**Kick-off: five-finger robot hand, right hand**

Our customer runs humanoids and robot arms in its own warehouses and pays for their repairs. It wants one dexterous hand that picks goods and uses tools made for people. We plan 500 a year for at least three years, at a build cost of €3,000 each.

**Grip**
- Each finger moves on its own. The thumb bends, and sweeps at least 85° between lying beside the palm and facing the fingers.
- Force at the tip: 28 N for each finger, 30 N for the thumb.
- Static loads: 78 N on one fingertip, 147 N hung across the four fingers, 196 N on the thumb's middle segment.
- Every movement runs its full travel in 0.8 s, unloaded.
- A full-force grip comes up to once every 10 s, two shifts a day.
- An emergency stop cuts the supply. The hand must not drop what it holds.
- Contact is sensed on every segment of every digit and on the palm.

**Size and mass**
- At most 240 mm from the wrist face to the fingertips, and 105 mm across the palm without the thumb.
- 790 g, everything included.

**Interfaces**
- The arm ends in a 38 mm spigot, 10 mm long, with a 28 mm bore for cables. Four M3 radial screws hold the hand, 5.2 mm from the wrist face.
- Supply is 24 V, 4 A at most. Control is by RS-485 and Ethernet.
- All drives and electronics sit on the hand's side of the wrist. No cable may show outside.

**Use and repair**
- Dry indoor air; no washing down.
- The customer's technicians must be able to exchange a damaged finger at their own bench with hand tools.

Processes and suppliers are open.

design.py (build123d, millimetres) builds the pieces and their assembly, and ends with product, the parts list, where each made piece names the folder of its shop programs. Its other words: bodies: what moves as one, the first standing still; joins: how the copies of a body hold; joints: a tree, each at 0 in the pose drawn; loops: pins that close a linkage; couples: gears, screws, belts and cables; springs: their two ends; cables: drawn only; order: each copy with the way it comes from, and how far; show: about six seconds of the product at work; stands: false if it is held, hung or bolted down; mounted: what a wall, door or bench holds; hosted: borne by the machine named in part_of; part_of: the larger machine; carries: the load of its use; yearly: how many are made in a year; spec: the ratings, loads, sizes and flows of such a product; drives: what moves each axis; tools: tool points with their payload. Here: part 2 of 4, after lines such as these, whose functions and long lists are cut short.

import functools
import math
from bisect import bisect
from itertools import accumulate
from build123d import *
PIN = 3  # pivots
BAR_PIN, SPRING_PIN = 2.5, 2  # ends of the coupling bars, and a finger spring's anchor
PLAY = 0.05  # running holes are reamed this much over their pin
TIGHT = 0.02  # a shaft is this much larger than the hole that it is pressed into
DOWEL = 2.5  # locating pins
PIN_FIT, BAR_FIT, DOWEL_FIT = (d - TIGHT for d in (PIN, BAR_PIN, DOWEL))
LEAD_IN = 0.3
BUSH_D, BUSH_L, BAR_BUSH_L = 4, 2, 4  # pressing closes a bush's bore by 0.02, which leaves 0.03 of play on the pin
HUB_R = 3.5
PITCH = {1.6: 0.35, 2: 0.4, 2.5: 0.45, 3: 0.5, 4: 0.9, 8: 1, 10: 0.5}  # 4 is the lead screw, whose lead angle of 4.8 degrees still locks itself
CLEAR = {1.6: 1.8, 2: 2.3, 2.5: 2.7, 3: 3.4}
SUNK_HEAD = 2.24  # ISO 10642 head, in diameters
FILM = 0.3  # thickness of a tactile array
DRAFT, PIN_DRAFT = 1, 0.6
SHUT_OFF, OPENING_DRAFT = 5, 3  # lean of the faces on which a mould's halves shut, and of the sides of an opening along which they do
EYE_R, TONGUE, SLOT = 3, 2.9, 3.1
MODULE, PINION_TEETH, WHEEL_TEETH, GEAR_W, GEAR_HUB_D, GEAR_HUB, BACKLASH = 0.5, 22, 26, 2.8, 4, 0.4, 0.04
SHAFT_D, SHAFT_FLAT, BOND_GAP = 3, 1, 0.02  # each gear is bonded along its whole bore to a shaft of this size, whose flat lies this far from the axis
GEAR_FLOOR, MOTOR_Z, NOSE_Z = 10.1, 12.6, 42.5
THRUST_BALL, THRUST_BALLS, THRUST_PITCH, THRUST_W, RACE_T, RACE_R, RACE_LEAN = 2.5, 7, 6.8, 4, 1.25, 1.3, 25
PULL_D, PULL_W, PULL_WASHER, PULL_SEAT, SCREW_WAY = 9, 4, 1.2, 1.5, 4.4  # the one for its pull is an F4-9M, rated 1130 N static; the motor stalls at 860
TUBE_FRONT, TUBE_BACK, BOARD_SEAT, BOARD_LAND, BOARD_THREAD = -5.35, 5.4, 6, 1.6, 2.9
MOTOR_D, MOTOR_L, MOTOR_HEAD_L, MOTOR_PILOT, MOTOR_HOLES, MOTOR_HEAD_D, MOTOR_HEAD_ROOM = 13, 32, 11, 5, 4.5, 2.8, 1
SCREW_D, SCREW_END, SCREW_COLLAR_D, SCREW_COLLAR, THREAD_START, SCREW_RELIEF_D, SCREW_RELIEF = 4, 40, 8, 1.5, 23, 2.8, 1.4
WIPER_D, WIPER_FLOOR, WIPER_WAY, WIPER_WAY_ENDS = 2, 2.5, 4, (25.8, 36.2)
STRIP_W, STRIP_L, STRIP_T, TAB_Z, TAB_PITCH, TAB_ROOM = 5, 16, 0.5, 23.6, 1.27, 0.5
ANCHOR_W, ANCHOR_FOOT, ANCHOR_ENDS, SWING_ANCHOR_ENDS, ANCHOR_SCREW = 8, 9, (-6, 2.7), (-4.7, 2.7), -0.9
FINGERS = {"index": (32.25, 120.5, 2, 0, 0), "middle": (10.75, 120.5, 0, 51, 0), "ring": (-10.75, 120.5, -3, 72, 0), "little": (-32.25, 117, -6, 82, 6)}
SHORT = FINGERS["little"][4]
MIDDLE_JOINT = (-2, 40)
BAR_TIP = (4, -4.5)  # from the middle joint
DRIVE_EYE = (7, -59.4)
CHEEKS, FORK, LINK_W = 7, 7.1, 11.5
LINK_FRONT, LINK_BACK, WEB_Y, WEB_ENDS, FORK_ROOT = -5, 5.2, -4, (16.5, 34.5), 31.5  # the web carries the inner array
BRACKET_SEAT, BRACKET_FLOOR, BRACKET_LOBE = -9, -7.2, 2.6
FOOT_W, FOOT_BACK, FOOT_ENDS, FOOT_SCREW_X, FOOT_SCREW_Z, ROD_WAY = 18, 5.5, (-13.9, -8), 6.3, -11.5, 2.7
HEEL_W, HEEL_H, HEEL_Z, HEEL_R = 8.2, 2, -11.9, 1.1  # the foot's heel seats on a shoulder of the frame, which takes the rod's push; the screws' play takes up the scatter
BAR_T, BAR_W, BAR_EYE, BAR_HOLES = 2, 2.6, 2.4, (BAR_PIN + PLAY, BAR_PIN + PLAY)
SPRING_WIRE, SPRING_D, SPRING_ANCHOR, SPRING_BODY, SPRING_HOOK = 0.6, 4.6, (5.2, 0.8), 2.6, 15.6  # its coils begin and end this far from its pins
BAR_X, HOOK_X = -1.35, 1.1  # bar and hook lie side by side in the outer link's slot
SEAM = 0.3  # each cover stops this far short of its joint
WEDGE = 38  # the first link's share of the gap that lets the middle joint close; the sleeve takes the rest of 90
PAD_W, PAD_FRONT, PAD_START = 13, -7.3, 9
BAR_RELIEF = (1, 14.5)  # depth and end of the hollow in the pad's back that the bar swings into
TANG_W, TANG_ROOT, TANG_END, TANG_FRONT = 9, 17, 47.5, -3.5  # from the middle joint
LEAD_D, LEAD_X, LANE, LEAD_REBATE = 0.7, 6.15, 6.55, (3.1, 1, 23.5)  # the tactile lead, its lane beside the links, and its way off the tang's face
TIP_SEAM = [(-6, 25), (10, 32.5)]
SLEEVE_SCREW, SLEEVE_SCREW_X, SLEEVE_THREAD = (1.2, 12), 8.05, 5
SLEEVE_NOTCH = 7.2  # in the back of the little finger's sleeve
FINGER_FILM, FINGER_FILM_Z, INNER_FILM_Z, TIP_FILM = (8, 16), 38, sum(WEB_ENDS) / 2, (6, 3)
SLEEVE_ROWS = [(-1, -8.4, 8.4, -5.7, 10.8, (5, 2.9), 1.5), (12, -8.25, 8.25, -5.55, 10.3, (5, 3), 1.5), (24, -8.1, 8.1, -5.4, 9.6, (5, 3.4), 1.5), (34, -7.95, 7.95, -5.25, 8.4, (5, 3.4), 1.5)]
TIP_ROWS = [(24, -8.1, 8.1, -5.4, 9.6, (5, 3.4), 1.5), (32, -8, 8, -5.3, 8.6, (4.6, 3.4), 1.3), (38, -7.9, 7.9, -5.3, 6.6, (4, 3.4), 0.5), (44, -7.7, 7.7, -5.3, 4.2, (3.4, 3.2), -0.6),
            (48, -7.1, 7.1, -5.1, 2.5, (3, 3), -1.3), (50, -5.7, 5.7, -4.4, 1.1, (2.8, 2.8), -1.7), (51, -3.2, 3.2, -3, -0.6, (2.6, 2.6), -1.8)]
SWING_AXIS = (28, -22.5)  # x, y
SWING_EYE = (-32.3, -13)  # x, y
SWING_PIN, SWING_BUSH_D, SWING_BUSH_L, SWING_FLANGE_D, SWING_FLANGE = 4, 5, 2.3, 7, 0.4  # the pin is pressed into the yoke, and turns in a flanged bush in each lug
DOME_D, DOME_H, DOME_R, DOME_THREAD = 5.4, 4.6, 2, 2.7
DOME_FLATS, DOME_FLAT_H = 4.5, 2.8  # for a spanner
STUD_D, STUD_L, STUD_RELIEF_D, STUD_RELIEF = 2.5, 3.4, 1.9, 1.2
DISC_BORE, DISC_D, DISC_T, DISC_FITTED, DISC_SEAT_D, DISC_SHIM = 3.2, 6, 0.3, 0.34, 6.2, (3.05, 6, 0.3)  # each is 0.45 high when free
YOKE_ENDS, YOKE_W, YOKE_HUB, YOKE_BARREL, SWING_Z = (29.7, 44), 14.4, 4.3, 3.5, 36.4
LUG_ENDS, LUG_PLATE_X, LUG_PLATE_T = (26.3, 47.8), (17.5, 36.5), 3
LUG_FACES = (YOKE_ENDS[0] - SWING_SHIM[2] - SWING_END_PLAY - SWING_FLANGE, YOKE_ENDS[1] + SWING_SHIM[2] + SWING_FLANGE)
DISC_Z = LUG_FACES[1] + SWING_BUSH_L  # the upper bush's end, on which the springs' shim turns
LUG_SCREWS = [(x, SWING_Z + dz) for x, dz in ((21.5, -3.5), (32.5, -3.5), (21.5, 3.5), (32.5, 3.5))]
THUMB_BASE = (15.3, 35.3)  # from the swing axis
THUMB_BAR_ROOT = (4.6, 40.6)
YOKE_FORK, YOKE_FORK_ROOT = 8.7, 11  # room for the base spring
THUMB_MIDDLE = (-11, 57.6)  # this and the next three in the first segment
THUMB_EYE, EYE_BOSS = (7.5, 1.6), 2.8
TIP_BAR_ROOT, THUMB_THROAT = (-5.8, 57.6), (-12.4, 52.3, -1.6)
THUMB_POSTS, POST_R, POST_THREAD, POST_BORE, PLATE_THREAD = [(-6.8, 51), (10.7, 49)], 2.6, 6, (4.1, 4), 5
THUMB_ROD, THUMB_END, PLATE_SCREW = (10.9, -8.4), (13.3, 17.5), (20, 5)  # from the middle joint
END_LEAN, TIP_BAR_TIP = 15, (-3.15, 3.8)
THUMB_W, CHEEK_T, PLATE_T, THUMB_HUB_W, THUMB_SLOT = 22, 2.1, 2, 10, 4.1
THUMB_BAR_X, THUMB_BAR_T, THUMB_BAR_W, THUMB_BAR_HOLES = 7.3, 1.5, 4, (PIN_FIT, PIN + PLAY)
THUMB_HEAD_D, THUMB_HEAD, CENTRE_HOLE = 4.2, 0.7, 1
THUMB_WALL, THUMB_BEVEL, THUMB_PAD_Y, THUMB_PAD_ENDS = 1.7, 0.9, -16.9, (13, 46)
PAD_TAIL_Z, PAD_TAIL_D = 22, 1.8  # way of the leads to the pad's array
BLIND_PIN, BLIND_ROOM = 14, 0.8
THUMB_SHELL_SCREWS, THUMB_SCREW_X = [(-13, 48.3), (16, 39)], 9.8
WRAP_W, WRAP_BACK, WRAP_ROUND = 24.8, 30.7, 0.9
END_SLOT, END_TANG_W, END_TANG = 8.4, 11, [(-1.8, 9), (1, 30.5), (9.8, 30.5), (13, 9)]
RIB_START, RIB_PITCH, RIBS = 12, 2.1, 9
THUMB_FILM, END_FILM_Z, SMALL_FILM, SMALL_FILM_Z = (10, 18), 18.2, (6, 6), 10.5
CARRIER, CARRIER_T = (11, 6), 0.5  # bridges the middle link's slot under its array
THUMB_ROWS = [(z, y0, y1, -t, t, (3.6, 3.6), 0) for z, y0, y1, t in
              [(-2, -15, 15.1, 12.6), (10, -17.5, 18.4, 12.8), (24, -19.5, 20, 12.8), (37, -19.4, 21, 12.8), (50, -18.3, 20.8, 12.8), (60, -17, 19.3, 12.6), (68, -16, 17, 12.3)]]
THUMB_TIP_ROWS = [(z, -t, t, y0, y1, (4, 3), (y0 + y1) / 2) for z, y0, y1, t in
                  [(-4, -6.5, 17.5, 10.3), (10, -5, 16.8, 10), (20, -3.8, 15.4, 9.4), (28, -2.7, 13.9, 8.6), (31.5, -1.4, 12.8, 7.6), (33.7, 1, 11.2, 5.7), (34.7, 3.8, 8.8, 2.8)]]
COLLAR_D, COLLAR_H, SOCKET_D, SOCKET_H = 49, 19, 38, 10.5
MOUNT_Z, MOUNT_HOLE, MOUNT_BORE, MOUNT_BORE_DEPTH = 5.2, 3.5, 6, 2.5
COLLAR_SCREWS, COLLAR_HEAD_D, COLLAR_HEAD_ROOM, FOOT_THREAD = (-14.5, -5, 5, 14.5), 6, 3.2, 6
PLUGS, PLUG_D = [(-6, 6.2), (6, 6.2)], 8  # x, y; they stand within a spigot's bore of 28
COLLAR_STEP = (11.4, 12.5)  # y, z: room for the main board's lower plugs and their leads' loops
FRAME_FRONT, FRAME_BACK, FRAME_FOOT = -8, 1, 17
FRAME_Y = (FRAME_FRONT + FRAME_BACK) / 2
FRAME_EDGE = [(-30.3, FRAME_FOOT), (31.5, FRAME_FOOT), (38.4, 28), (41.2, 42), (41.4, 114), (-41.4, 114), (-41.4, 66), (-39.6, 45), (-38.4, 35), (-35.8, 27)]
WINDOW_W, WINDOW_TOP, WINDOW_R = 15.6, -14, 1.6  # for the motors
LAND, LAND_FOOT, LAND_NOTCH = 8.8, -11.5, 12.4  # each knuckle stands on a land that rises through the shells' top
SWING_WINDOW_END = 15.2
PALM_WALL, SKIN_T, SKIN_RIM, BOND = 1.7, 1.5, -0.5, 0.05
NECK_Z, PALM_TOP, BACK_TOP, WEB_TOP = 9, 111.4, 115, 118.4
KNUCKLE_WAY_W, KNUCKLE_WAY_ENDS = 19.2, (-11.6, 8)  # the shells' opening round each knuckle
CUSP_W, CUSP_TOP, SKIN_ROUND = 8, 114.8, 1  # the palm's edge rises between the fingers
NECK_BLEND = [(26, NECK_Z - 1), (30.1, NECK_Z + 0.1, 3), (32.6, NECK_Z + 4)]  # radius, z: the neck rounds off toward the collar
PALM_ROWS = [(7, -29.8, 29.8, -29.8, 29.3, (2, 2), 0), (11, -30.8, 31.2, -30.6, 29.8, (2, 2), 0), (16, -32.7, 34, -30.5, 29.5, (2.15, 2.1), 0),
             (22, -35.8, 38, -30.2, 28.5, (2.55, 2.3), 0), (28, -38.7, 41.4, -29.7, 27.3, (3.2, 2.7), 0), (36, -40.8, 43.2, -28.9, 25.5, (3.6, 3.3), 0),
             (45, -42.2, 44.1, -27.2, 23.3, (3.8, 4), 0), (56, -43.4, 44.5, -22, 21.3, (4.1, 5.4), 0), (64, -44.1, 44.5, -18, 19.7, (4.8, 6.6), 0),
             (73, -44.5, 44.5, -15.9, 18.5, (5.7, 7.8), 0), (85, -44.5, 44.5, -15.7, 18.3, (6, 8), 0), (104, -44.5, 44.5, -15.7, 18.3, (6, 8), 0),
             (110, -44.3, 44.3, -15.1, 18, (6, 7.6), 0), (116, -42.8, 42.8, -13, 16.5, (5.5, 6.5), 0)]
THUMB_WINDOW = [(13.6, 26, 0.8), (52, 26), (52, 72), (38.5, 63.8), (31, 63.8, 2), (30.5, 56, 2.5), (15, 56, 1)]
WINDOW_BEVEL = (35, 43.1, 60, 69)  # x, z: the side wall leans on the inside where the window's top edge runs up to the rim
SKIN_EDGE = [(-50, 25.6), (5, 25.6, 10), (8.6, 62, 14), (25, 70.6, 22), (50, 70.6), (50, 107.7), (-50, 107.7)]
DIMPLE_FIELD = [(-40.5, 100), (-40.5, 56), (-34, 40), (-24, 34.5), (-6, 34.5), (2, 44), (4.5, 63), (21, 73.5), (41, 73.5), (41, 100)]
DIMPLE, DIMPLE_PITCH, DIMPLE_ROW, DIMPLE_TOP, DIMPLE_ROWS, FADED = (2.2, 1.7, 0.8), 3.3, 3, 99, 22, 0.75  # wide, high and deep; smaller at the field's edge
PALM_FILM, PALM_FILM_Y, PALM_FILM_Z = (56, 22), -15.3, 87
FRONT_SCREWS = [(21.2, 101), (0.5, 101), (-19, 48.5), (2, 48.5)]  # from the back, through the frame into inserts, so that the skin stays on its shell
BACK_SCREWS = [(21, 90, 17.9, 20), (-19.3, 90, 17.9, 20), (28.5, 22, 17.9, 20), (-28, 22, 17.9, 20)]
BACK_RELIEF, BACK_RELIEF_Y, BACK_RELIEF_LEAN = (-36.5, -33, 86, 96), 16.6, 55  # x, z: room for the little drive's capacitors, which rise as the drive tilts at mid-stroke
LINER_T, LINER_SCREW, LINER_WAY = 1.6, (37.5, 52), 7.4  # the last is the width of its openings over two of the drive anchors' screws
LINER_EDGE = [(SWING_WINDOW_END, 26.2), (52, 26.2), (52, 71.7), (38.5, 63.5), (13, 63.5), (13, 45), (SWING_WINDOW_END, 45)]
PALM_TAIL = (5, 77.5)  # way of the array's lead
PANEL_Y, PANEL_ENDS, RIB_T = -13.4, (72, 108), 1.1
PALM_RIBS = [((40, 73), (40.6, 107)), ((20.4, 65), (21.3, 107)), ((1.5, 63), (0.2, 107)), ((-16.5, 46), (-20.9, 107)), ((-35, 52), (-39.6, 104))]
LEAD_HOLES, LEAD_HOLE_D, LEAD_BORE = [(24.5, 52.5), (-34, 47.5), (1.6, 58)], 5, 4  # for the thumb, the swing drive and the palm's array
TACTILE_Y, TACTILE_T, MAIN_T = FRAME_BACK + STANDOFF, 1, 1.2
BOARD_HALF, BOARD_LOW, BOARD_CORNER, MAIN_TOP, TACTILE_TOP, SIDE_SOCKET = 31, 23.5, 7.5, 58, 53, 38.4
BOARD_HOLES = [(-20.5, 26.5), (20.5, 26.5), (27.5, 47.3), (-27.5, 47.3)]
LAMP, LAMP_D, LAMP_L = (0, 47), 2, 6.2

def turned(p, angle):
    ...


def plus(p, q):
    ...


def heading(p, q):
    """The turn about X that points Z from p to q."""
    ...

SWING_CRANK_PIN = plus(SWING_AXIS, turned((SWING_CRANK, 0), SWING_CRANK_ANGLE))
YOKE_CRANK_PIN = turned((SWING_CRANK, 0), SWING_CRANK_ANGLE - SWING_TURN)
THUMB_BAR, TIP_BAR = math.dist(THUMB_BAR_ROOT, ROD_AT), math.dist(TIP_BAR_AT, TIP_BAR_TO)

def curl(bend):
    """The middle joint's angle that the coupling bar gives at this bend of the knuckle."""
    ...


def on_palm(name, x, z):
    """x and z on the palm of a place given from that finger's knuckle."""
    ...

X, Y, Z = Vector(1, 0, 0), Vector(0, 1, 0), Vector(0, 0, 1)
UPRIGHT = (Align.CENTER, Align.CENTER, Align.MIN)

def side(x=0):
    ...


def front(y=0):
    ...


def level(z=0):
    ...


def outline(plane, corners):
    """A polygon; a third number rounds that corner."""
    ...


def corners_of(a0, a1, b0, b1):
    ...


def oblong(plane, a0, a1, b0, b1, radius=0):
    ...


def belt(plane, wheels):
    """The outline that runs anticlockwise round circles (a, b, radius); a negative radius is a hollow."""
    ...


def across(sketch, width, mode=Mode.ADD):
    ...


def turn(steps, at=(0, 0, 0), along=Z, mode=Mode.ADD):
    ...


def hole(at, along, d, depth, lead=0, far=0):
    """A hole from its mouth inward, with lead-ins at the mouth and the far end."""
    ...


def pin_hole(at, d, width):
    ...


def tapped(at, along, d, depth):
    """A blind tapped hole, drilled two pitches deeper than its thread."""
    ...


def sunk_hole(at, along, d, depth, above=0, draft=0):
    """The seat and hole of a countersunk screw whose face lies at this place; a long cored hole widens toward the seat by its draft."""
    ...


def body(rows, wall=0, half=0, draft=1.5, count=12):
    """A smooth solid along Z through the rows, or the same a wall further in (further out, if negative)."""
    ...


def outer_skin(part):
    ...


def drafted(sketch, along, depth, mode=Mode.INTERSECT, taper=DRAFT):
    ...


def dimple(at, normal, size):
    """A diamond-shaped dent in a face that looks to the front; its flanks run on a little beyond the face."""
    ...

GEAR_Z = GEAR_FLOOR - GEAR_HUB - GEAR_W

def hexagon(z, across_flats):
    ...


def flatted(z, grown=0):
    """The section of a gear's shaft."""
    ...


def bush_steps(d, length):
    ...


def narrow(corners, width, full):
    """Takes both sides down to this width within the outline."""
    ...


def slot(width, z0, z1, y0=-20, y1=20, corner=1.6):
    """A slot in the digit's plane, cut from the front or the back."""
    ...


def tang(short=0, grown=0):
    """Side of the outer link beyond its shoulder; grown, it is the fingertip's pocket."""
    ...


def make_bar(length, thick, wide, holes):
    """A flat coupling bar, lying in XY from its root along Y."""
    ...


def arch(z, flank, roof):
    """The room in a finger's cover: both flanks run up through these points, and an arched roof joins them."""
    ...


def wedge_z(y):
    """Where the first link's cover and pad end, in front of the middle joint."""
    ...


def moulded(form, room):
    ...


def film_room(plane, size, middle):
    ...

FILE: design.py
def finger_pad_form():
    back = LINK_FRONT - BOND
    with BuildPart() as pad:
        extrude(outline(level(PAD_START), [(-PAD_W / 2, PAD_FRONT, 1.2), (PAD_W / 2, PAD_FRONT, 1.2), (PAD_W / 2, back), (-PAD_W / 2, back)]), amount=40)
        across(outline(side(), [(back, 0), (back, wedge_z(back)), (-9, wedge_z(-9)), (-9, 0)]), 20, Mode.INTERSECT)
        spots = [(k * DIMPLE_PITCH / 2, PAD_START + 3.5 + row * DIMPLE_PITCH / 2) for row in range(13) for k in range(-2, 3) if (row + k) % 2]
        add([dimple(Vector(x, PAD_FRONT, z), -Y, FADED) for x, z in spots], mode=Mode.SUBTRACT)
    return pad.part


def finger_pad_room():
    with BuildPart() as room:
        extrude(film_room(front(LINK_FRONT), FINGER_FILM, INNER_FILM_Z), amount=FILM + BOND)
        for z in (INNER_FILM_Z - 5, INNER_FILM_Z + 5):  # ways for the array's two leads
            extrude(oblong(front(LINK_FRONT), FINGER_FILM[0] / 2 - 0.4, PAD_W, z - 2.4, z + 2.4), amount=LEAD_D + 0.1)
        deep, end = BAR_RELIEF
        across(outline(side(), [(LINK_FRONT, PAD_START - 1), (LINK_FRONT - deep, PAD_START - 1), (LINK_FRONT - deep, PAD_START), (LINK_FRONT, end)]), SLOT)
    return room.part


def make_finger_pad():
    return moulded(finger_pad_form(), finger_pad_room())


def sleeve_mouth():
    """All that lies before the sleeve's mouth."""
    return [(-10, -10), (15, -10), (15, SEAM), (0, SEAM), (-10, SEAM + 10 * math.tan(math.radians(90 - WEDGE)))]


def sleeve_form(short=0):
    (y0, z0), (y1, z1) = TIP_SEAM
    with BuildPart() as form:
        add(body([(z - short * (z > 0) * min(z / 24, 1), *rest) for z, *rest in SLEEVE_ROWS], draft=0, count=6))
        across(outline(side(), sleeve_mouth()), 30, Mode.SUBTRACT)
        across(outline(side(), [(y0, z0 - short), (y1, z1 - short), (y1 + 5, z1 - short), (y1 + 5, 50), (y0, 50)]), 30, Mode.SUBTRACT)
    return form.part


def sleeve_room(short=0):
    """Wide where it passes the first link, then close to the outer link, which the side screw draws it against."""
    mouth, end = (-4.15, 7.6, 9.4), (-3.85, 4.1, 6.4)  # floor, shoulder and roof; the floor passes over the bonded array

    def cut_at(z, half):
        low, shoulder, roof = (a + (b - a) * (z + 2) / (36 - short) for a, b in zip(mouth, end))
        return arch(z, [(half, low), (half, shoulder)], roof)

    with BuildPart() as room:
        loft([cut_at(*row) for row in ((-2, 6.38), (7.5, 6.25), (8.5, 5.88), (34 - short, 5.6))], ruled=True)
        turn([(3, -2), (2.3, 34)], (LANE - 1.2, 0, 0))  # the lead's lane
        if short:
            extrude(outline(front(6), [(-5.5, -2), (5.5, -2), (5.1, SLEEVE_NOTCH, 1.5), (-5.1, SLEEVE_NOTCH, 1.5)]), amount=-7)
    return room.part


def make_finger_sleeve(short=0):
    with BuildPart() as sleeve:
        add(sleeve_form(short))
        add(sleeve_room(short), mode=Mode.SUBTRACT)
        add(sunk_hole((-SLEEVE_SCREW_X, *SLEEVE_SCREW), X, 2, 4, 1), mode=Mode.SUBTRACT)
    return sleeve.part


def make_little_sleeve():
    return make_finger_sleeve(SHORT)


def fingertip_mouth():
    (y0, z0), (y1, z1) = TIP_SEAM
    return [(y0, 15), (y1, 15), (y1, z1 + BOND), (y0, z0 + BOND)]


def fingertip_form():
    with BuildPart() as form:
        add(body(TIP_ROWS, draft=0, count=16))
        across(outline(side(), fingertip_mouth()), 30, Mode.SUBTRACT)
    return form.part


def fingertip_room():
    with BuildPart() as room:
        across(outline(side(), [*tang(grown=BOND), (TANG_FRONT - FILM - BOND, 4.2)]), TANG_W + 2 * BOND)
    return room.part


def make_fingertip():
    return moulded(fingertip_form(), fingertip_room())


# ---------------------------------------------------------------- thumb
def make_thumb_bracket():
    """Drawn in place on the palm. The smaller lobe of the upper lug lets the crank pin through."""
    (sx, sy), (cx, cy), (low, high) = SWING_AXIS, SWING_CRANK_PIN, LUG_ENDS
    face = FRAME_FRONT - LUG_PLATE_T
    with BuildPart() as bracket:
        extrude(oblong(level(low), *LUG_PLATE_X, face, FRAME_FRONT), amount=high - low)
        for z0, z1 in ((low, LUG_FACES[0]), (LUG_FACES[1], high)):
            extrude(belt(level(z0), [(sx, sy, YOKE_HUB - 0.3), (sx + 4, face + 1, 0), (cx - YOKE_BARREL, face + 1, 0), (cx, cy, YOKE_BARREL), (sx - 5.9, sy - 1.2, -1.6)]), amount=z1 - z0)
        hole((sx, sy, high), -Z, SWING_BUSH_D, high - low)
        hole((sx, sy, high), -Z, DISC_SEAT_D, high - DISC_Z + 0.1)
        hole((cx, cy, high), -Z, PIN + 0.4, high - YOKE_ENDS[1])
        for x, z in LUG_SCREWS:
            add(sunk_hole((x, face, z), Y, 2.5, LUG_PLATE_T), mode=Mode.SUBTRACT)
        hole((sum(LUG_PLATE_X) / 2, face, SWING_Z), Y, DOWEL + PLAY, LUG_PLATE_T)
    return bracket.part


YOKE_SLOT = [(10, 0), (-10, -3.2)]  # floor of the slot for the swing drive's rod


def make_thumb_yoke():
    """About the swing axis, at its height on the palm."""
    (low, high), half, (cx, cy) = YOKE_ENDS, YOKE_W / 2, YOKE_CRANK_PIN
    nose = THUMB_BASE[0] + 4
    with BuildPart() as yoke:
        extrude(belt(level(low), [(0, 0, YOKE_HUB), (5.95, -0.6, -1.6), (half - 0.8, 1.85, 0.8), (half, nose, 0), (-half, nose, 0), (0.8 - half, 1.85, 0.8), (-6.3, -0.6, -1.6), (cx, cy, YOKE_BARREL)]), amount=high - low)
        across(belt(side(), [(-15, low, 0), (THUMB_BASE[0] - 3.5, low + 1, 1), (*THUMB_BASE, 3.9), (THUMB_BAR_ROOT[0] + 0.4, high - HUB_R, HUB_R), (-15, high, 0)]), 30, Mode.INTERSECT)
        extrude(outline(level(SWING_Z - SLOT / 2), [(-10, -15), (10, -15), *YOKE_SLOT]), amount=SLOT, mode=Mode.SUBTRACT)
        extrude(oblong(level(low), -YOKE_FORK / 2, YOKE_FORK / 2, YOKE_FORK_ROOT, nose + 5, 1.6), amount=high - low, mode=Mode.SUBTRACT)
        hole((0, 0, high), -Z, SWING_PIN - TIGHT, high - low, LEAD_IN)
        hole((cx, cy, high), -Z, PIN_FIT, high - low, LEAD_IN)
        pin_hole(THUMB_BASE, BUSH_D, YOKE_W)
        pin_hole(THUMB_BAR_ROOT, BUSH_D, YOKE_W)
    return yoke.part


DOME_Z, STUD_Z = DISC_Z + DISC_SHIM[2] + 2 * DISC_FITTED, DISC_Z - 0.3
STUD_STEPS = [(STUD_RELIEF_D, STUD_Z), (STUD_RELIEF_D, STUD_Z + STUD_RELIEF), (STUD_D, STUD_Z + STUD_RELIEF), (STUD_D, STUD_Z + STUD_L - 0.3), (STUD_D - 0.6, STUD_Z + STUD_L)]
SWING_PIN_STEPS = [(SWING_PIN - 0.6, LUG_ENDS[0]), (SWING_PIN, LUG_ENDS[0] + 0.5), (SWING_PIN, STUD_Z), *STUD_STEPS]
THUMB_PIN_STEPS = [(PIN - 0.5, -THUMB_W), (PIN, 0.4 - THUMB_W), (PIN, 0), (THUMB_HEAD_D, 0), (THUMB_HEAD_D, THUMB_HEAD - 0.2), (THUMB_HEAD_D - 0.4, THUMB_HEAD)]
SWING_BUSH_STEPS = [(SWING_FLANGE_D - 0.6, -SWING_FLANGE), (SWING_FLANGE_D, LEAD_IN - SWING_FLANGE), (SWING_FLANGE_D, 0), *bush_steps(SWING_BUSH_D, SWING_BUSH_L)]


def centre_hole(z):
    turn([(CENTRE_HOLE, 0), (0, CENTRE_HOLE / 2 / math.tan(math.radians(30)))], (0, 0, z), mode=Mode.SUBTRACT)


def make_swing_pin():
    """At its height on the palm."""
    with BuildPart() as pin:
        turn(SWING_PIN_STEPS)
        centre_hole(LUG_ENDS[0])
    return pin.part


def make_swing_bush():
    """From its flange's seat; the flange's chamfer leads the yoke in."""
    with BuildPart() as bush:
        turn(SWING_BUSH_STEPS)
        hole((0, 0, -SWING_FLANGE), Z, SWING_PIN + PLAY, SWING_FLANGE + SWING_BUSH_L, 0.2)
    return bush.part


def make_dome_nut():
    with BuildPart() as nut:
        turn([(DOME_D, 0), (DOME_D, DOME_H)])
        fillet(nut.edges().filter_by(GeomType.CIRCLE).sort_by(Axis.Z)[-1], DOME_R)
        for way in (-1, 1):
            extrude(oblong(front(way * DOME_FLATS / 2), -DOME_D, DOME_D, DOME_H - DOME_FLAT_H, DOME_H), amount=-way * DOME_D, mode=Mode.SUBTRACT)
        tapped((0, 0, 0), Z, STUD_D, DOME_THREAD)
    return nut.part


def make_thumb_pin():
    with BuildPart() as pin:
        turn(THUMB_PIN_STEPS)
        centre_hole(-THUMB_W)
    return pin.part


def cheek_wheels(grown=0):
    """The outline of the first segment's cheeks."""
    wheels = [(-3, 0.2, 3), (2, -1.5, 2.4), (*THUMB_EYE, 3.8), (15.4, 2.6, 1.2), (10, 6.95, -3), (10, 37, -3), (*THUMB_POSTS[1], POST_R), (11.7, 55, 0.6), (2.4, 58.9, -7.7),
              (*THUMB_MIDDLE, HUB_R + 0.2), THUMB_THROAT, (*THUMB_POSTS[0], POST_R), (-7, 42, -3), (-5.7, 6.5, -1.6), (-14.2, 7.9, 0.7), (-9.8, 4, 1.8)]
    return [(y, z, r + grown) for y, z, r in wheels]


def frame_fit(d, way):
    """The base pin is tight in both halves of the first segment, and locates them. The other three are pressed into the front half and slip into the back one"""
    return d - TIGHT if way > 0 else d + PLAY


def make_thumb_frame(way):
    inner, outer = THUMB_W / 2 - CHEEK_T, THUMB_W / 2
    with BuildPart() as frame:
        extrude(belt(side(way * inner), cheek_wheels()), amount=way * CHEEK_T)
        # bosses that reach in to the yoke, the drive's eye, the middle link and the other half
        extrude(belt(side(way * inner), [(0, 0, 2.9), (*THUMB_EYE, EYE_BOSS + 0.1)]), amount=-way * (inner - YOKE_W / 2 - 0.1))
        for at, radius, reach in [(THUMB_EYE, EYE_BOSS, SLOT / 2), *((p, POST_R, 0) for p in THUMB_POSTS)]:
            turn([(2 * radius, reach), (2 * radius, inner)], (0, *at), way * X)
        extrude(belt(side(way * inner), [(*THUMB_MIDDLE, HUB_R + 0.2), THUMB_THROAT, (*THUMB_POSTS[0], POST_R), (*TIP_BAR_ROOT, BAR_EYE)]), amount=-way * (inner - THUMB_HUB_W / 2 - 0.1))
        for at, d in (((0, 0), PIN_FIT), (THUMB_MIDDLE, frame_fit(PIN, way))):
            hole((way * outer, *at), -way * X, d, outer, LEAD_IN)
        for at, d, mouth in ((THUMB_EYE, PIN, SLOT / 2), (TIP_BAR_ROOT, BAR_PIN, THUMB_HUB_W / 2 + 0.1)):
            hole((way * mouth, *at), way * X, frame_fit(d, way), BLIND_PIN / 2 + BLIND_ROOM - mouth, LEAD_IN)
        for at in THUMB_POSTS:
            if way < 0:
                turn([(POST_BORE[0], 0), POST_BORE, (CLEAR[2], POST_BORE[1]), (CLEAR[2], outer)], (-outer, *at), X, Mode.SUBTRACT)
            else:
                tapped((0, *at), X, 2, POST_THREAD)
    return frame.part


def make_thumb_front_frame():
    return make_thumb_frame(1)


def make_thumb_back_frame():
    return make_thumb_frame(-1)


def thumb_loft(way, wall=0):
    return body(THUMB_ROWS, wall, -way, count=10).rotate(Axis.Z, 90)


THUMB_SHELL_EDGE = [(-22, 13), (-3.5, 4.3, 6), (24, 4.3), (24, 70), (16.4, 66.2, 1), (13, 56.5, 8), (5, 47.6, 9), (-4, 50.6, 12), (-22, 53)]


FACET_LEAN, FACET_TILT = 9, 4.5


def thumb_seat(grown=0):
    """All that lies beyond the seat of the base pad; the seat falls away to both sides by the draft."""
    fall, (z0, z1) = 15 * math.tan(math.radians(DRAFT)), THUMB_PAD_ENDS
    with BuildPart() as seat:
        loft([oblong(side(x), -30, THUMB_PAD_Y + grown + fall * (x != 0), z0 - grown - fall * (x != 0), z1 + grown + fall * (x != 0)) for x in (-15, 0, 15)], ruled=True)
    return seat.part


def thumb_shell_form(way):
    crown = THUMB_ROWS[2][4]
    with BuildPart() as form:
        add(thumb_loft(way))
        drafted(outline(side(-way * 0.5), THUMB_SHELL_EDGE), way * X, 15)
        add(thumb_seat(), mode=Mode.SUBTRACT)
        # the facet toward the pad
        facet = side(0) if way > 0 else Plane((0, 0, 0), x_dir=Y, z_dir=-X)
        facet = Pos(way * crown, -3.5, 0) * Rot(-FACET_LEAN, 0, 0) * Rot(0, 0, -way * FACET_TILT) * facet.location
        extrude(outline(Plane(facet), [(y, way * z) for y, z in [(1.5, 0), (1.5, 37), (-25, 46), (-25, 0)]]), amount=3, taper=-45, mode=Mode.SUBTRACT)
        chamfer([e for e in outer_skin(form).edges() if (e @ 0.5).Z > THUMB_PAD_ENDS[1] + 2 and abs((e @ 0.5).X) > 1], THUMB_BEVEL)
        if way < 0:
            add([sunk_hole((-THUMB_SCREW_X, *at), X, 2, THUMB_SCREW_X, 4, PIN_DRAFT) for at in THUMB_SHELL_SCREWS], mode=Mode.SUBTRACT)
    return form.part


def thumb_shell_room(way):
    with BuildPart() as room:
        add(body([(z + 3 * (k > 5) - 3 * (k < 1), *rest) for k, (z, *rest) in enumerate(THUMB_ROWS)], THUMB_WALL, 0, count=10).rotate(Axis.Z, 90))
        add(thumb_seat(THUMB_WALL - 0.3), mode=Mode.SUBTRACT)
        turn([(PAD_TAIL_D, 0), (PAD_TAIL_D, 3.5)], (0, THUMB_PAD_Y - 1, PAD_TAIL_Z), Y)
        y, z = THUMB_SHELL_SCREWS[1]
        drafted(oblong(side(), y + 1.8, y + 6, z - 0.8, z + 0.8), way * X, 10, Mode.SUBTRACT, -DRAFT)  # ties a boss to the wall
        for at in THUMB_SHELL_SCREWS:
            turn([(5, 0), (5.3, 7.6), (7, 8.6), (7.1, 14)] if way < 0 else [(5, 0), (5.4, 14)], (0, *at), way * X, Mode.SUBTRACT)
            if way > 0:
                turn([(3, 0), (3, 4), (2.6, 4), (2.4, 9)], (0, *at), X)
        floor, mouth = side(way * (THUMB_W / 2 + BOND)), THUMB_SHELL_EDGE[2][1] - 0.1
        extrude(belt(floor, cheek_wheels(0.15)) & oblong(floor, -30, 30, mouth, 70), amount=THUMB_W / 2, dir=-way * X)  # the cheek's pocket
    return room.part


def make_thumb_front_shell():
    return moulded(thumb_shell_form(1), thumb_shell_room(1))


def make_thumb_back_shell():
    return moulded(thumb_shell_form(-1), thumb_shell_room(-1))


def thumb_pad_form():
    with BuildPart() as form:
        add(body(THUMB_ROWS, -0.25, 0, count=10).rotate(Axis.Z, 90))
        add(thumb_seat(-BOND), mode=Mode.INTERSECT)
        across(oblong(side(), -30, 0, 0, 60), 15, Mode.INTERSECT)
    return form.part


def thumb_pad_room():
    with BuildPart() as room:
        extrude(film_room(front(THUMB_PAD_Y + 0.5), THUMB_FILM, sum(THUMB_PAD_ENDS) / 2), amount=0.5 + FILM + BOND)
    return room.part


def make_thumb_pad():
    return moulded(thumb_pad_form(), thumb_pad_room())


CORE_FACE, CORE_BACK, CORE_FORK, CORE_SLOT = [(2.6, 7), (5.4, 16)], 26.5, 12.8, 14.8  # the face of the carrier on the middle link, which bears an array


def make_thumb_middle_link():
    full = THUMB_W - 2 * PLATE_T
    notch, slant = turned((5.2, 0), -31), math.cos(math.radians(heading(*CORE_FACE)))
    face = [(core_face(z) + (CARRIER_T + r) / slant, z, r) for z, r in ((14.15, 0.9), (5, -1.6))]
    with BuildPart() as link:
        across(belt(side(), [(0, 0, HUB_R - 0.1), (*notch, -1.6), (12, -10.6, 5.6), (22.9, -11.4, 1.6), (CORE_BACK - 2, -2, 2), (CORE_BACK - 2, 11.4, 2), (20.6, 17.4, -3), (*THUMB_END, HUB_R + 0.1),
                             (7.6, 16.6, -1.6), *face]), full)
        narrow([(-10, 5.4), (1, 5.4), (7.8, 1.8), (14, -3.5), (35, -3.5), (35, -20), (-10, -20)], THUMB_HUB_W, full)
        slot(THUMB_SLOT, -20, 30, y1=CORE_SLOT)
        across(oblong(side(), -10, 30, CORE_FORK, 30), FORK, Mode.SUBTRACT)
        pin_hole((0, 0), BUSH_D, THUMB_HUB_W)
        pin_hole(THUMB_ROD, PIN_FIT, THUMB_HUB_W)
        pin_hole(THUMB_END, PIN_FIT, full)
        for way in (-1, 1):
            tapped((way * full / 2, *PLATE_SCREW), -way * X, 2, PLATE_THREAD)
    return link.part


def make_array_carrier():
    return make_sheet(CARRIER, CARRIER_T)


def make_thumb_plate(way):
    inner = THUMB_W / 2 - PLATE_T
    with BuildPart() as plate:
        extrude(belt(side(way * inner), [(12.2, -5.8, 7), (CORE_BACK - 2, -1, 2), (CORE_BACK - 1.5, 12.4, 1.5), (23.9, 19, -4), (*THUMB_END, 5.7), (6.2, 6.5, 2), (7.1, 1.5, 3)]), amount=way * PLATE_T)
        hole((way * THUMB_W / 2, *THUMB_ROD), -way * X, PIN + PLAY, PLATE_T)
        add(sunk_hole((way * THUMB_W / 2, *PLATE_SCREW), -way * X, 2, PLATE_T), mode=Mode.SUBTRACT)
    return plate.part


def make_thumb_front_plate():
    return make_thumb_plate(1)


def make_thumb_back_plate():
    return make_thumb_plate(-1)


def core_face(z, off=0):
    """y of the face of the middle link's array carrier at this height, or of a face so far before it."""
    (y0, z0), (y1, z1) = CORE_FACE
    return y0 + (y1 - y0) * (z - z0) / (z1 - z0) - off


def wrap_mouth():
    return [(-5, -10), (35, -10), (35, -3.3), (14, -3.3, 9), (-5, 13.5)]


def thumb_wrap_form():
    half = WRAP_W / 2
    with BuildPart() as form:
        loft([outline(level(z), [(-half, y0, 2.4), (half, y0, 2.4), (half, WRAP_BACK, 5), (-half, WRAP_BACK, 5)]) for z, y0 in ((-5, -4), (20, 5.2))], ruled=True)
        across(outline(side(), wrap_mouth()), 40, Mode.SUBTRACT)
        across(outline(side(), [(-5, 21.5), (6, 17.6), (22, 11.6, 15), (35, 11.4), (35, 30), (-5, 30)]), 40, Mode.SUBTRACT)
        fillet([e for e in form.edges() if abs((e @ 0.5).X) > half - 2 and abs((e % 0.5).Z) < 0.85], WRAP_ROUND)  # the rims of both mouths
    return form.part


def thumb_wrap_room():
    with BuildPart() as room:
        across(outline(side(), [(core_face(-8, FILM + 0.1), -8), (CORE_BACK + BOND, -8), (CORE_BACK + BOND, 25), (core_face(25, FILM + 0.1), 25)]), THUMB_W + 2 * BOND)
    return room.part


def make_thumb_wrap():
    return moulded(thumb_wrap_form(), thumb_wrap_room())


def make_thumb_end_link():
    a, b, c, d = END_TANG
    with BuildPart() as link:
        across(belt(side(), [(0, 0, HUB_R), (8.4, -0.8, 1.2), (*d, 0), (*c, 0), (*b, 0), (*a, 0), (-3.5, 8.1, -1.55), (*TIP_BAR_TIP, BAR_EYE - 0.1)]), END_TANG_W)
        narrow(corners_of(-10, 20, -10, a[1]), CHEEKS, END_TANG_W)
        across(oblong(side(), -10, 20, -10, END_SLOT), SLOT, Mode.SUBTRACT)
        pin_hole((0, 0), BUSH_D, CHEEKS)
        pin_hole(TIP_BAR_TIP, BAR_FIT, CHEEKS)
    return link.part


def tang_face(z):
    """y of the end link's inner face at this height."""
    (y0, z0), (y1, z1) = END_TANG[:2]
    return y0 + (y1 - y0) * (z - z0) / (z1 - z0)

def thumb_tip_mouth():
    return [(-12, -10), (22, -10), (22, 5), (16.7, -2.9, 2), (11.2, -1.6, 3), (6, 6.2, 7), (-12, 12.8)]


def tip_face(z):
    """y of the thumb tip's inner face at this height."""
    a, b = next((a, b) for a, b in zip(THUMB_TIP_ROWS, THUMB_TIP_ROWS[1:]) if b[0] >= z)
    return a[3] + (b[3] - a[3]) * (z - a[0]) / (b[0] - a[0])


def thumb_tip_form():
    with BuildPart() as form:
        add(body(THUMB_TIP_ROWS, draft=0, count=16))
        across(outline(side(), thumb_tip_mouth()), 30, Mode.SUBTRACT)
        for k in range(RIBS):  # grooves between the ribs
            z = RIB_START + k * RIB_PITCH
            hole((12, tip_face(z) - 0.15, z), -X, 1.1, 24)
    return form.part


def thumb_tip_room():
    (a, _), (b, top), (c, _), (d, low) = END_TANG
    lean = (b - a) / (top - low)
    with BuildPart() as room:
        across(outline(side(), [(a - FILM - BOND - lean * (low + 8), -8), (d + BOND, -8), (d + BOND, low), (c + BOND, top + FILM + BOND), (b - FILM, top + FILM + BOND)]), END_TANG_W + 2 * BOND)
    return room.part


def make_thumb_tip():
    return moulded(thumb_tip_form(), thumb_tip_room())


def make_thumb_bar():
    return make_bar(THUMB_BAR, THUMB_BAR_T, THUMB_BAR_W, THUMB_BAR_HOLES)


def make_tip_bar():
    return make_bar(TIP_BAR, BAR_T, BAR_W, BAR_HOLES)


# ---------------------------------------------------------------- palm, drawn in place
MOUNT_WAYS = [Vector(*turned((0, -1), 90 * k), 0) for k in range(4)]
COLLAR_STEPS = [(COLLAR_D - 1, 0), (COLLAR_D, 0.5), (COLLAR_D, COLLAR_H - 0.5), (COLLAR_D - 1, COLLAR_H)]


def make_wrist_collar():
    with BuildPart() as collar:
        turn(COLLAR_STEPS)
        hole((0, 0, 0), Z, SOCKET_D, SOCKET_H, 0.5)
        across(oblong(side(), FRAME_FRONT - PLAY, FRAME_BACK + PLAY, FRAME_FOOT, COLLAR_H), 2 * COLLAR_D, Mode.SUBTRACT)  # takes the frame's foot
        across(oblong(side(), COLLAR_STEP[0], COLLAR_D, COLLAR_STEP[1], COLLAR_H), 2 * COLLAR_D, Mode.SUBTRACT)
        for way in MOUNT_WAYS:
            turn([(MOUNT_BORE, 0), (MOUNT_BORE, MOUNT_BORE_DEPTH), (MOUNT_HOLE, MOUNT_BORE_DEPTH), (MOUNT_HOLE, 7)], way * COLLAR_D / 2 + Z * MOUNT_Z, -way, Mode.SUBTRACT)
        for x in COLLAR_SCREWS:
            turn([(COLLAR_HEAD_D, 0), (COLLAR_HEAD_D, COLLAR_HEAD_ROOM), (CLEAR[3], COLLAR_HEAD_ROOM), (CLEAR[3], FRAME_FOOT - SOCKET_H)], (x, FRAME_Y, SOCKET_H), mode=Mode.SUBTRACT)
        for x, y in PLUGS:
            hole((x, y, SOCKET_H), Z, PLUG_D, COLLAR_H - SOCKET_H)
    return collar.part


ANCHOR_FLOOR, SWING_ANCHOR_FLOOR, REBATE_FLOOR = DRIVE_EYE[0] - ANCHOR_FOOT, SWING_EYE[1] + ANCHOR_FOOT, FRAME_BACK - HEEL_H - 0.1


def make_palm_frame():
    """A ladder between the motors, which ties the knuckles to the drives' anchors."""
    thick, half, (low, high), eye = FRAME_BACK - FRAME_FRONT, ANCHOR_W / 2 + PLAY, ANCHOR_ENDS, DRIVE_EYE[1]

    def through(corners, floor=FRAME_FRONT, top=FRAME_BACK):
        extrude(outline(front(top), corners), amount=top - floor, mode=Mode.SUBTRACT)

    with BuildPart() as frame:
        extrude(outline(front(FRAME_BACK), FRAME_EDGE), amount=thick)
        for name in FINGERS:
            def placed(x0, x1, z0, z1, radius=WINDOW_R):
                return [(*on_palm(name, *p), radius) for p in corners_of(x0, x1, z0, z1)]
            through(placed(-13, LAND + 1.2, BRACKET_SEAT, 10) if name == "little" else placed(-LAND_NOTCH, LAND_NOTCH, BRACKET_SEAT, 10))
            for way in (-1, 1) * (name != "little"):
                through(placed(way * LAND, way * LAND_NOTCH, LAND_FOOT, 10))
            through(placed(-WINDOW_W / 2, WINDOW_W / 2, eye + high, WINDOW_TOP))
            through(placed(-half, half, eye + low - PLAY, eye + 6), ANCHOR_FLOOR)
            x, z = on_palm(name, 0, eye + ANCHOR_SCREW)
            add(sunk_hole((x, FRAME_FRONT, z), Y, 3, ANCHOR_FLOOR - FRAME_FRONT), mode=Mode.SUBTRACT)
            through(placed(-(HEEL_W + PLAY) / 2, (HEEL_W + PLAY) / 2, WINDOW_TOP - 3, HEEL_Z, HEEL_R), REBATE_FLOOR)
            for dx in (-FOOT_SCREW_X, FOOT_SCREW_X):
                x, z = on_palm(name, dx, FOOT_SCREW_Z)
                hole((x, FRAME_BACK, z), -Y, 2.5, thick)
        through([(*p, WINDOW_R) for p in corners_of(SWING_EYE[0] + high, SWING_WINDOW_END, SWING_Z - WINDOW_W / 2, SWING_Z + WINDOW_W / 2)])
        through([(*p, WINDOW_R) for p in corners_of(SWING_EYE[0] + SWING_ANCHOR_ENDS[0] - PLAY, SWING_EYE[0] + 6, SWING_Z - half, SWING_Z + half)], top=SWING_ANCHOR_FLOOR)
        add(sunk_hole((SWING_EYE[0] + ANCHOR_SCREW, FRAME_BACK, SWING_Z), -Y, 3, FRAME_BACK - SWING_ANCHOR_FLOOR), mode=Mode.SUBTRACT)
        for places, d in [(LUG_SCREWS, 2.5), ([(sum(LUG_PLATE_X) / 2, SWING_Z)], DOWEL_FIT), ([LINER_SCREW, *BOARD_HOLES, *BACK_SCREWS], 2), (FRONT_SCREWS, CLEAR[2]), (LEAD_HOLES, LEAD_HOLE_D)]:
            for x, z, *_ in places:
                hole((x, FRAME_BACK, z), -Y, d, thick)
        for x in COLLAR_SCREWS:
            tapped((x, FRAME_Y, FRAME_FOOT), Z, 3, FOOT_THREAD)
    return frame.part


@functools.cache
def palm_body(wall=0, half=0):
    return body(PALM_ROWS, wall, half, count=20)


@functools.cache
def palm_front(wall=0):
    return palm_body(wall, -1).faces().sort_by(SortBy.AREA)[-1]


def palm_spot(x, z, wall=0):
    """The point and the normal of the palm's front at this place."""
    return palm_front(wall).find_intersection_points(Axis((x, -50, z), Y))[0]


def palm_ends(way, low, high, mode=Mode.INTERSECT):
    """Between the neck and the top, both drafted from the parting."""
    fall = 40 * math.tan(math.radians(0.7))
    across(outline(side(), [(-way * 2, low), (0, low), (way * 40, low + fall), (way * 40, high - fall), (0, high), (-way * 2, high)]), 120, mode)


def palm_form(way, top, cusps=()):
    with BuildPart() as form:
        palm_ends(way, NECK_Z - 0.3, top, Mode.ADD)
        for x in cusps:
            foot = [(x + CUSP_W / 2, top - 0.6), (x + 1.2, top + 0.8, 3), (x, CUSP_TOP + 0.8, 0.4), (x - 1.2, top + 0.8, 3), (x - CUSP_W / 2, top - 0.6)]
            drafted(outline(front(0), foot), way * Y, 15, Mode.ADD, 0.6)
        add(palm_body(0, way), mode=Mode.INTERSECT)
        revolve(outline(front(), [*NECK_BLEND, (40, NECK_BLEND[-1][1]), (40, NECK_BLEND[0][1])]), Axis.Z, mode=Mode.SUBTRACT)
    return form.part


def palm_room(way, top):
    with BuildPart() as room:
        add(palm_body(PALM_WALL))
        palm_ends(way, NECK_Z - 0.3 + PALM_WALL, top - PALM_WALL)
        turn([(COLLAR_D + 0.3, 0), (COLLAR_D + 0.3, NECK_Z + 3)])
    return room.part


def little_window():
    """The palm's edge steps down before the little finger."""
    with BuildPart() as window:
        drafted(outline(front(1), [on_palm("little", *p) for p in corners_of(-14, KNUCKLE_WAY_W / 2, -8.4, 5)]), -Y, 20, Mode.ADD, -OPENING_DRAFT)
    return window.part


def palm_shell_form():
    with BuildPart() as form:
        add(palm_form(-1, PALM_TOP, [(FINGERS["middle"][0] + FINGERS[name][0]) / 2 for name in ("index", "ring")]))
        drafted(outline(front(1), THUMB_WINDOW), -Y, 35, Mode.SUBTRACT, -DRAFT)
        add(little_window(), mode=Mode.SUBTRACT)
        extrude(film_room(front(PALM_FILM_Y), PALM_FILM, PALM_FILM_Z), amount=2, mode=Mode.SUBTRACT)
        hole(palm_spot(*PALM_TAIL)[0] - Y, Y, 3, 4)
    return form.part


def knuckle_way(name, y0, y1):
    """The opening in a shell's top round one knuckle; it narrows away from the parting by the draft."""
    def opening(y):
        flank, end = (abs(y - y0) * math.tan(math.radians(angle)) for angle in (OPENING_DRAFT, DRAFT))
        low = BRACKET_SEAT if name == "little" else KNUCKLE_WAY_ENDS[0]
        return outline(front(y), [on_palm(name, *p) for p in corners_of(flank - KNUCKLE_WAY_W / 2, KNUCKLE_WAY_W / 2 - flank, low + end, KNUCKLE_WAY_ENDS[1] - end)])

    with BuildPart() as way:
        loft([opening(y0), opening(y1)], ruled=True)
    return way.part


def palm_shell_room():
    with BuildPart() as room:
        add(palm_room(-1, PALM_TOP))
        extrude(oblong(front(PANEL_Y), -50, 50, *PANEL_ENDS), amount=2 * PALM_WALL, mode=Mode.SUBTRACT)
        for ends in PALM_RIBS:
            drafted(belt(front(FRAME_FRONT), [(*p, RIB_T / 2) for p in ends]), -Y, 20, Mode.SUBTRACT, -PIN_DRAFT)
        for x, z in FRONT_SCREWS:  # bosses for the inserts, which stand on the frame and are cored to the wall
            high = FRAME_FRONT - palm_spot(x, z, PALM_WALL)[0].Y
            turn([(5.2, 0), (5.3 + high / 40, high + 2)], (x, FRAME_FRONT, z), -Y, Mode.SUBTRACT)
            turn([(3, 0), (3, 3.6), *([(2.6, 3.6), (2.3, high - 0.5)] if high > 6 else [])], (x, FRAME_FRONT, z), -Y)
        add([knuckle_way(name, 1, -8.4) for name in FINGERS])
        drafted(oblong(front(0), *WINDOW_BEVEL), -Y, 8, Mode.ADD, SHUT_OFF)
    return room.part


def make_palm_shell():
    return moulded(palm_shell_form(), palm_shell_room())


def shoulders(wall=0):
    """The back shell's top falls away beside the little finger and the index."""
    for corners in ([(-50, 106.5), (-40, 111), (-24, 114.4, 3), (-22, 120), (-50, 120)], [(50, 111.4), (43, 111.4), (42, 120), (50, 120)]):
        drafted(outline(front(-1), [(x - math.copysign(wall, x), z - wall, *r) for x, z, *r in corners]), Y, 22, Mode.SUBTRACT, -DRAFT)


def back_shell_form():
    names = list(FINGERS)
    with BuildPart() as form:
        add(palm_form(1, BACK_TOP))
        add([sunk_hole((x, y, z), -Y, 2, y, 12, PIN_DRAFT) for x, z, y, _ in BACK_SCREWS], mode=Mode.SUBTRACT)
        shoulders()
        for a, b in zip(names, names[1:]):  # the webs between the fingers
            x, z = (FINGERS[a][0] + FINGERS[b][0]) / 2, WEB_TOP - (FINGERS[a][1] - FINGERS[b][1]) * 0.6
            drafted(belt(front(0), [(x, z - 0.9, 0.9), (x - 1.1, BACK_TOP - 1.2, 0), (x + 1.1, BACK_TOP - 1.2, 0)]), Y, 13, Mode.ADD, 0.6)
        hole((LAMP[0], 0, LAMP[1]), Y, LAMP_D + 0.1, 40)
    return form.part


def back_shell_room():
    with BuildPart() as room:
        add(palm_room(1, BACK_TOP))
        drafted(oblong(front(BACK_RELIEF_Y), *BACK_RELIEF, 1), -Y, PALM_WALL, Mode.ADD, -BACK_RELIEF_LEAN)
        for x, z, y, _ in BACK_SCREWS:  # bosses, which stand on the frame
            seat = y - FRAME_BACK
            turn([(4.5, 0), (4.9, seat - 2.6), (7, seat - 1.4), (7.3, seat + 12)] if z < 60 else [(4.5, 0), (5, seat + 2)], (x, FRAME_BACK, z), Y, Mode.SUBTRACT)
        shoulders(PALM_WALL - 0.3)
        add([knuckle_way(name, -1, 12.4) for name in FINGERS])
    return room.part


def make_back_shell():
    return moulded(back_shell_form(), back_shell_room())


def liner_form():
    (x0, x1), (z0, z1) = LUG_PLATE_X, LUG_ENDS
    with BuildPart() as form:
        add(palm_body(0, -1))
        drafted(outline(front(0), LINER_EDGE), -Y, LINER_T - FRAME_FRONT)
        extrude(oblong(front(0), x0 - 0.1, x1 + 0.1, 20, z1 + 0.1), amount=20, mode=Mode.SUBTRACT)
        hole((LEAD_HOLES[0][0], 0, LEAD_HOLES[0][1]), -Y, LEAD_BORE + 0.4, 20)
        for name in ("index", "middle"):  # open to the liner's edge, so that these fingers' anchor screws come out past it
            x, z = on_palm(name, 0, DRIVE_EYE[1] + ANCHOR_SCREW)
            drafted(oblong(front(0), x - LINER_WAY / 2, x + LINER_WAY / 2, z - LINER_WAY / 2, z + 10, 2), -Y, 20, Mode.SUBTRACT, -DRAFT)
        add(sunk_hole((LINER_SCREW[0], FRAME_FRONT - LINER_T, LINER_SCREW[1]), Y, 2, LINER_T + 1), mode=Mode.SUBTRACT)
    return form.part


def liner_room():
    with BuildPart() as room:
        add(palm_body(PALM_WALL))
        drafted(oblong(front(0), *WINDOW_BEVEL), -Y, 9, Mode.ADD, SHUT_OFF)
        across(oblong(side(), FRAME_FRONT, 2, 20, 80), 120, Mode.INTERSECT)
    return room.part


def make_pocket_liner():
    return moulded(liner_form(), liner_room())


def skin_form():
    with BuildPart() as form:
        add(palm_body(-SKIN_T, -1))
        drafted(outline(front(SKIN_RIM), SKIN_EDGE), -Y, 35, taper=0.5)
        fillet([e for e in outer_skin(form).edges() if (e @ 0.5).Y < 2 * SKIN_RIM], SKIN_ROUND)
    return form.part


def skin_dimples():
    field = outline(level(), DIMPLE_FIELD).face()
    spots = [((k + row % 2 / 2) * DIMPLE_PITCH, DIMPLE_TOP - row * DIMPLE_ROW) for row in range(DIMPLE_ROWS) for k in range(-13, 13)]
    return [dimple(*palm_spot(x, z, -SKIN_T), 1 if field.outer_wire().distance_to((x, z, 0)) > 2 else FADED) for x, z in spots if field.is_inside((x, z, 0))]


def skin_room():
    return palm_body(-BOND)


def make_palm_skin():
    with BuildPart() as skin:
        add(skin_form())
        add(skin_room(), mode=Mode.SUBTRACT)
        add(skin_dimples(), mode=Mode.SUBTRACT)
    return skin.part


def board_edge(top):
    half = [(BOARD_HALF - BOARD_CORNER, BOARD_LOW), (BOARD_HALF, BOARD_LOW + BOARD_CORNER), (BOARD_HALF, top)]
    return [*half, *((-x, z) for x, z in reversed(half))]


def make_board(thick, top):
    """Lies in its own XY; its Y runs toward the wrist."""
    with BuildPart() as board:
        extrude(outline(level(), [(x, -z) for x, z in board_edge(top)]), amount=thick, dir=Z)
        for x, z in BOARD_HOLES:
            hole((x, -z, 0), Z, 2.2, thick)
    return board.part


def make_main_board():
    return make_board(MAIN_T, MAIN_TOP)


def make_tactile_board():
    return make_board(TACTILE_T, TACTILE_TOP)


# ---------------------------------------------------------------- bought parts
def shank(d, length):
    return [(d - 1.2 * PITCH[d], -length), (d, 0.6 * PITCH[d] - length)]


def make_cap_screw(d, length):
    """ISO 4762."""
    head, key = {1.6: (3, 1.5), 2: (3.8, 1.5), 2.5: (4.5, 2), 3: (5.5, 2.5)}[d]
    with BuildPart() as screw:
        turn([*shank(d, length), (d, 0), (head, 0), (head, 0.9 * d), (head - 0.16 * d, d)])
        extrude(hexagon(d, key), amount=-0.55 * d, mode=Mode.SUBTRACT)
    return screw.part


def make_sunk_screw(d, length):
    """ISO 10642."""
    with BuildPart() as screw:
        turn([*shank(d, length), (d, -(SUNK_HEAD - 1) * d / 2), (SUNK_HEAD * d, 0)])
        extrude(hexagon(0, {2: 1.3, 2.5: 1.5, 3: 2}[d]), amount=-0.44 * d, mode=Mode.SUBTRACT)
    return screw.part


def make_button_screw():
    """ISO 7380 M3x8."""
    with BuildPart() as screw:
        turn([*shank(3, 8), (3, 0), (5.7, 0), (5.7, 0.25), (5.2, 0.66), (4, 1.25), (2.6, 1.65)])
        extrude(hexagon(1.65, 2), amount=-1.04, mode=Mode.SUBTRACT)
    return screw.part


def make_small_screw(length):
    """Slotted M1.6 with a low head."""
    with BuildPart() as screw:
        turn([*shank(1.6, length), (1.6, 0), (2.5, 0), (2.5, 0.65), (2, 0.9)])
        extrude(oblong(level(0.9), -2, 2, -0.2, 0.2), amount=-0.45, mode=Mode.SUBTRACT)
    return screw.part


def make_dowel(d, length):
    """ISO 8734."""
    with BuildPart() as dowel:
        turn([(0.8 * d, 0), (d, 0.1 * d), (d, length - 0.1 * d), (0.8 * d, length)])
    return dowel.part


def make_ring(bore, d, length, start=0, lead=0):
    with BuildPart() as ring:
        turn([(d - lead, start), (d, start + lead), (d, start + length - lead), (d - lead, start + length)])
        hole((0, 0, start), Z, bore, length)
    return ring.part


def make_sheet(size, thick=FILM):
    with BuildPart() as sheet:
        Box(*size, thick, align=UPRIGHT)
    return sheet.part


MOTOR_THREAD = 2.8


def make_gear_motor():
    """From the front face of its planetary head; the leads leave through the side of its end cap."""
    seam = MOTOR_HEAD_L
    with BuildPart() as motor:
        turn([(MOTOR_PILOT, -1.5), (MOTOR_PILOT, 0), (MOTOR_D, 0), (MOTOR_D, seam), (MOTOR_D - 0.4, seam), (MOTOR_D - 0.4, seam + 0.4), (MOTOR_D, seam + 0.4), (MOTOR_D, MOTOR_L - 0.5), (MOTOR_D - 1, MOTOR_L)])
        hole((0, 0, -1.5), Z, SHAFT_D + PLAY, 6)
        for x in (-MOTOR_HOLES, MOTOR_HOLES):
            hole((x, 0, 0), Z, 1.6, MOTOR_THREAD)
    return motor.part


def make_motor_shaft():
    with BuildPart() as shaft:
        extrude(flatted(GEAR_Z - MOTOR_Z), amount=GEAR_W + GEAR_HUB + 0.5)
        turn([(SHAFT_D, GEAR_FLOOR + 0.5 - MOTOR_Z), (SHAFT_D, 4.5)])
    return shaft.part


def make_thrust_ball():
    with BuildPart() as ball:
        Sphere(THRUST_BALL / 2)
    return ball.part


def make_pull_bearing():
    with BuildPart() as bearing:
        turn([(PULL_D - 0.4, 0), (PULL_D, 0.2), (PULL_D, PULL_WASHER), (PULL_D - 0.4, PULL_WASHER), (PULL_D - 0.4, PULL_W - PULL_WASHER - BOND_GAP)])
        hole((0, 0, 0), Z, SCREW_D + 0.2, PULL_W)
    return bearing.part


def make_disc_spring():
    """As fitted, with its inner edge down."""
    cone = DISC_FITTED - DISC_T
    with BuildPart() as disc:
        revolve(outline(front(), [(DISC_BORE / 2, 0), (DISC_D / 2, cone), (DISC_D / 2, DISC_FITTED), (DISC_BORE / 2, DISC_T)]), Axis.Z)
    return disc.part


def make_wiper():
    """As fitted: the strip presses its plunger in by 0.5."""
    with BuildPart() as wiper:
        turn([(WIPER_D - 0.3, 0), (WIPER_D, 0.2), (WIPER_D, 2.2), (1.2, 2.2), (1.2, 2.5), (0.6, BOARD_SEAT - STRIP_T - WIPER_FLOOR)])
    return wiper.part


PLUG_TAIL, PLUG_NOSE = 4.5, 9.5


def make_plug():
    """M8 panel plug (IEC 61076-2-104), from its flange's seat; the cable socket comes from +Z."""
    with BuildPart() as plug:
        turn([(PLUG_D, -PLUG_TAIL), (PLUG_D, PLUG_NOSE - 0.4), (PLUG_D - 0.8, PLUG_NOSE)])
        extrude(hexagon(0, 9), amount=2)
        hole((0, 0, PLUG_NOSE), -Z, 5.7, 6.5)
        for x, y in ((-1.7, 0.5), (1.7, 0.5), (-1.1, -1.4), (1.1, -1.4)):
            turn([(1, -PLUG_TAIL - 1.5), (1, PLUG_NOSE - 1)], (x, y, 0))
    return plug.part


def hooked_at(bend):
    """Where the outer link's bar pin lies in the first link."""
    return plus(MIDDLE_JOINT, turned(BAR_TIP, curl(bend)))


def make_finger_spring(bend):
    """It pulls on the outer link's bar pin, so it loads every pin and the drive
    as a grip does: 18 N mm at the straight knuckle, against 17 from the finger's weight. Its hooks are smaller than its coils: in the fist they see 1130 MPa
    at most, 47% of the wire's strength, and the coils 730"""
    length, r = math.dist(SPRING_ANCHOR, hooked_at(bend)), (SPRING_D - SPRING_WIRE) / 2
    with BuildPart() as spring:
        add(make_ring(SPRING_D - 2 * SPRING_WIRE, SPRING_D, length - SPRING_HOOK - SPRING_BODY, SPRING_BODY))
        for x, start, pin, middle, way in ((0, SPRING_BODY + 0.3, SPRING_PIN, 0, -1), (HOOK_X, length - SPRING_HOOK - 0.5, BAR_PIN, length, 1)):
            root, bow = (math.sqrt(r * r - x * x), start), (pin + SPRING_WIRE) / 2 + 0.01
            leaves = heading((0, middle), root) + 90 + way * math.degrees(math.acos(bow / math.dist((0, middle), root)))
            with BuildLine() as path:
                shank = Line((x, *root), (x, *plus((0, middle), turned((bow, 0), leaves))))
                TangentArc(shank @ 1, (x, *plus((0, middle), turned((bow, 0), way * 230))), tangent=shank % 1)
            with BuildSketch(Plane(shank @ 0, z_dir=shank % 0)) as wire:
                Circle(SPRING_WIRE / 2)
            sweep(wire.sketch, path.line)
    return spring.part
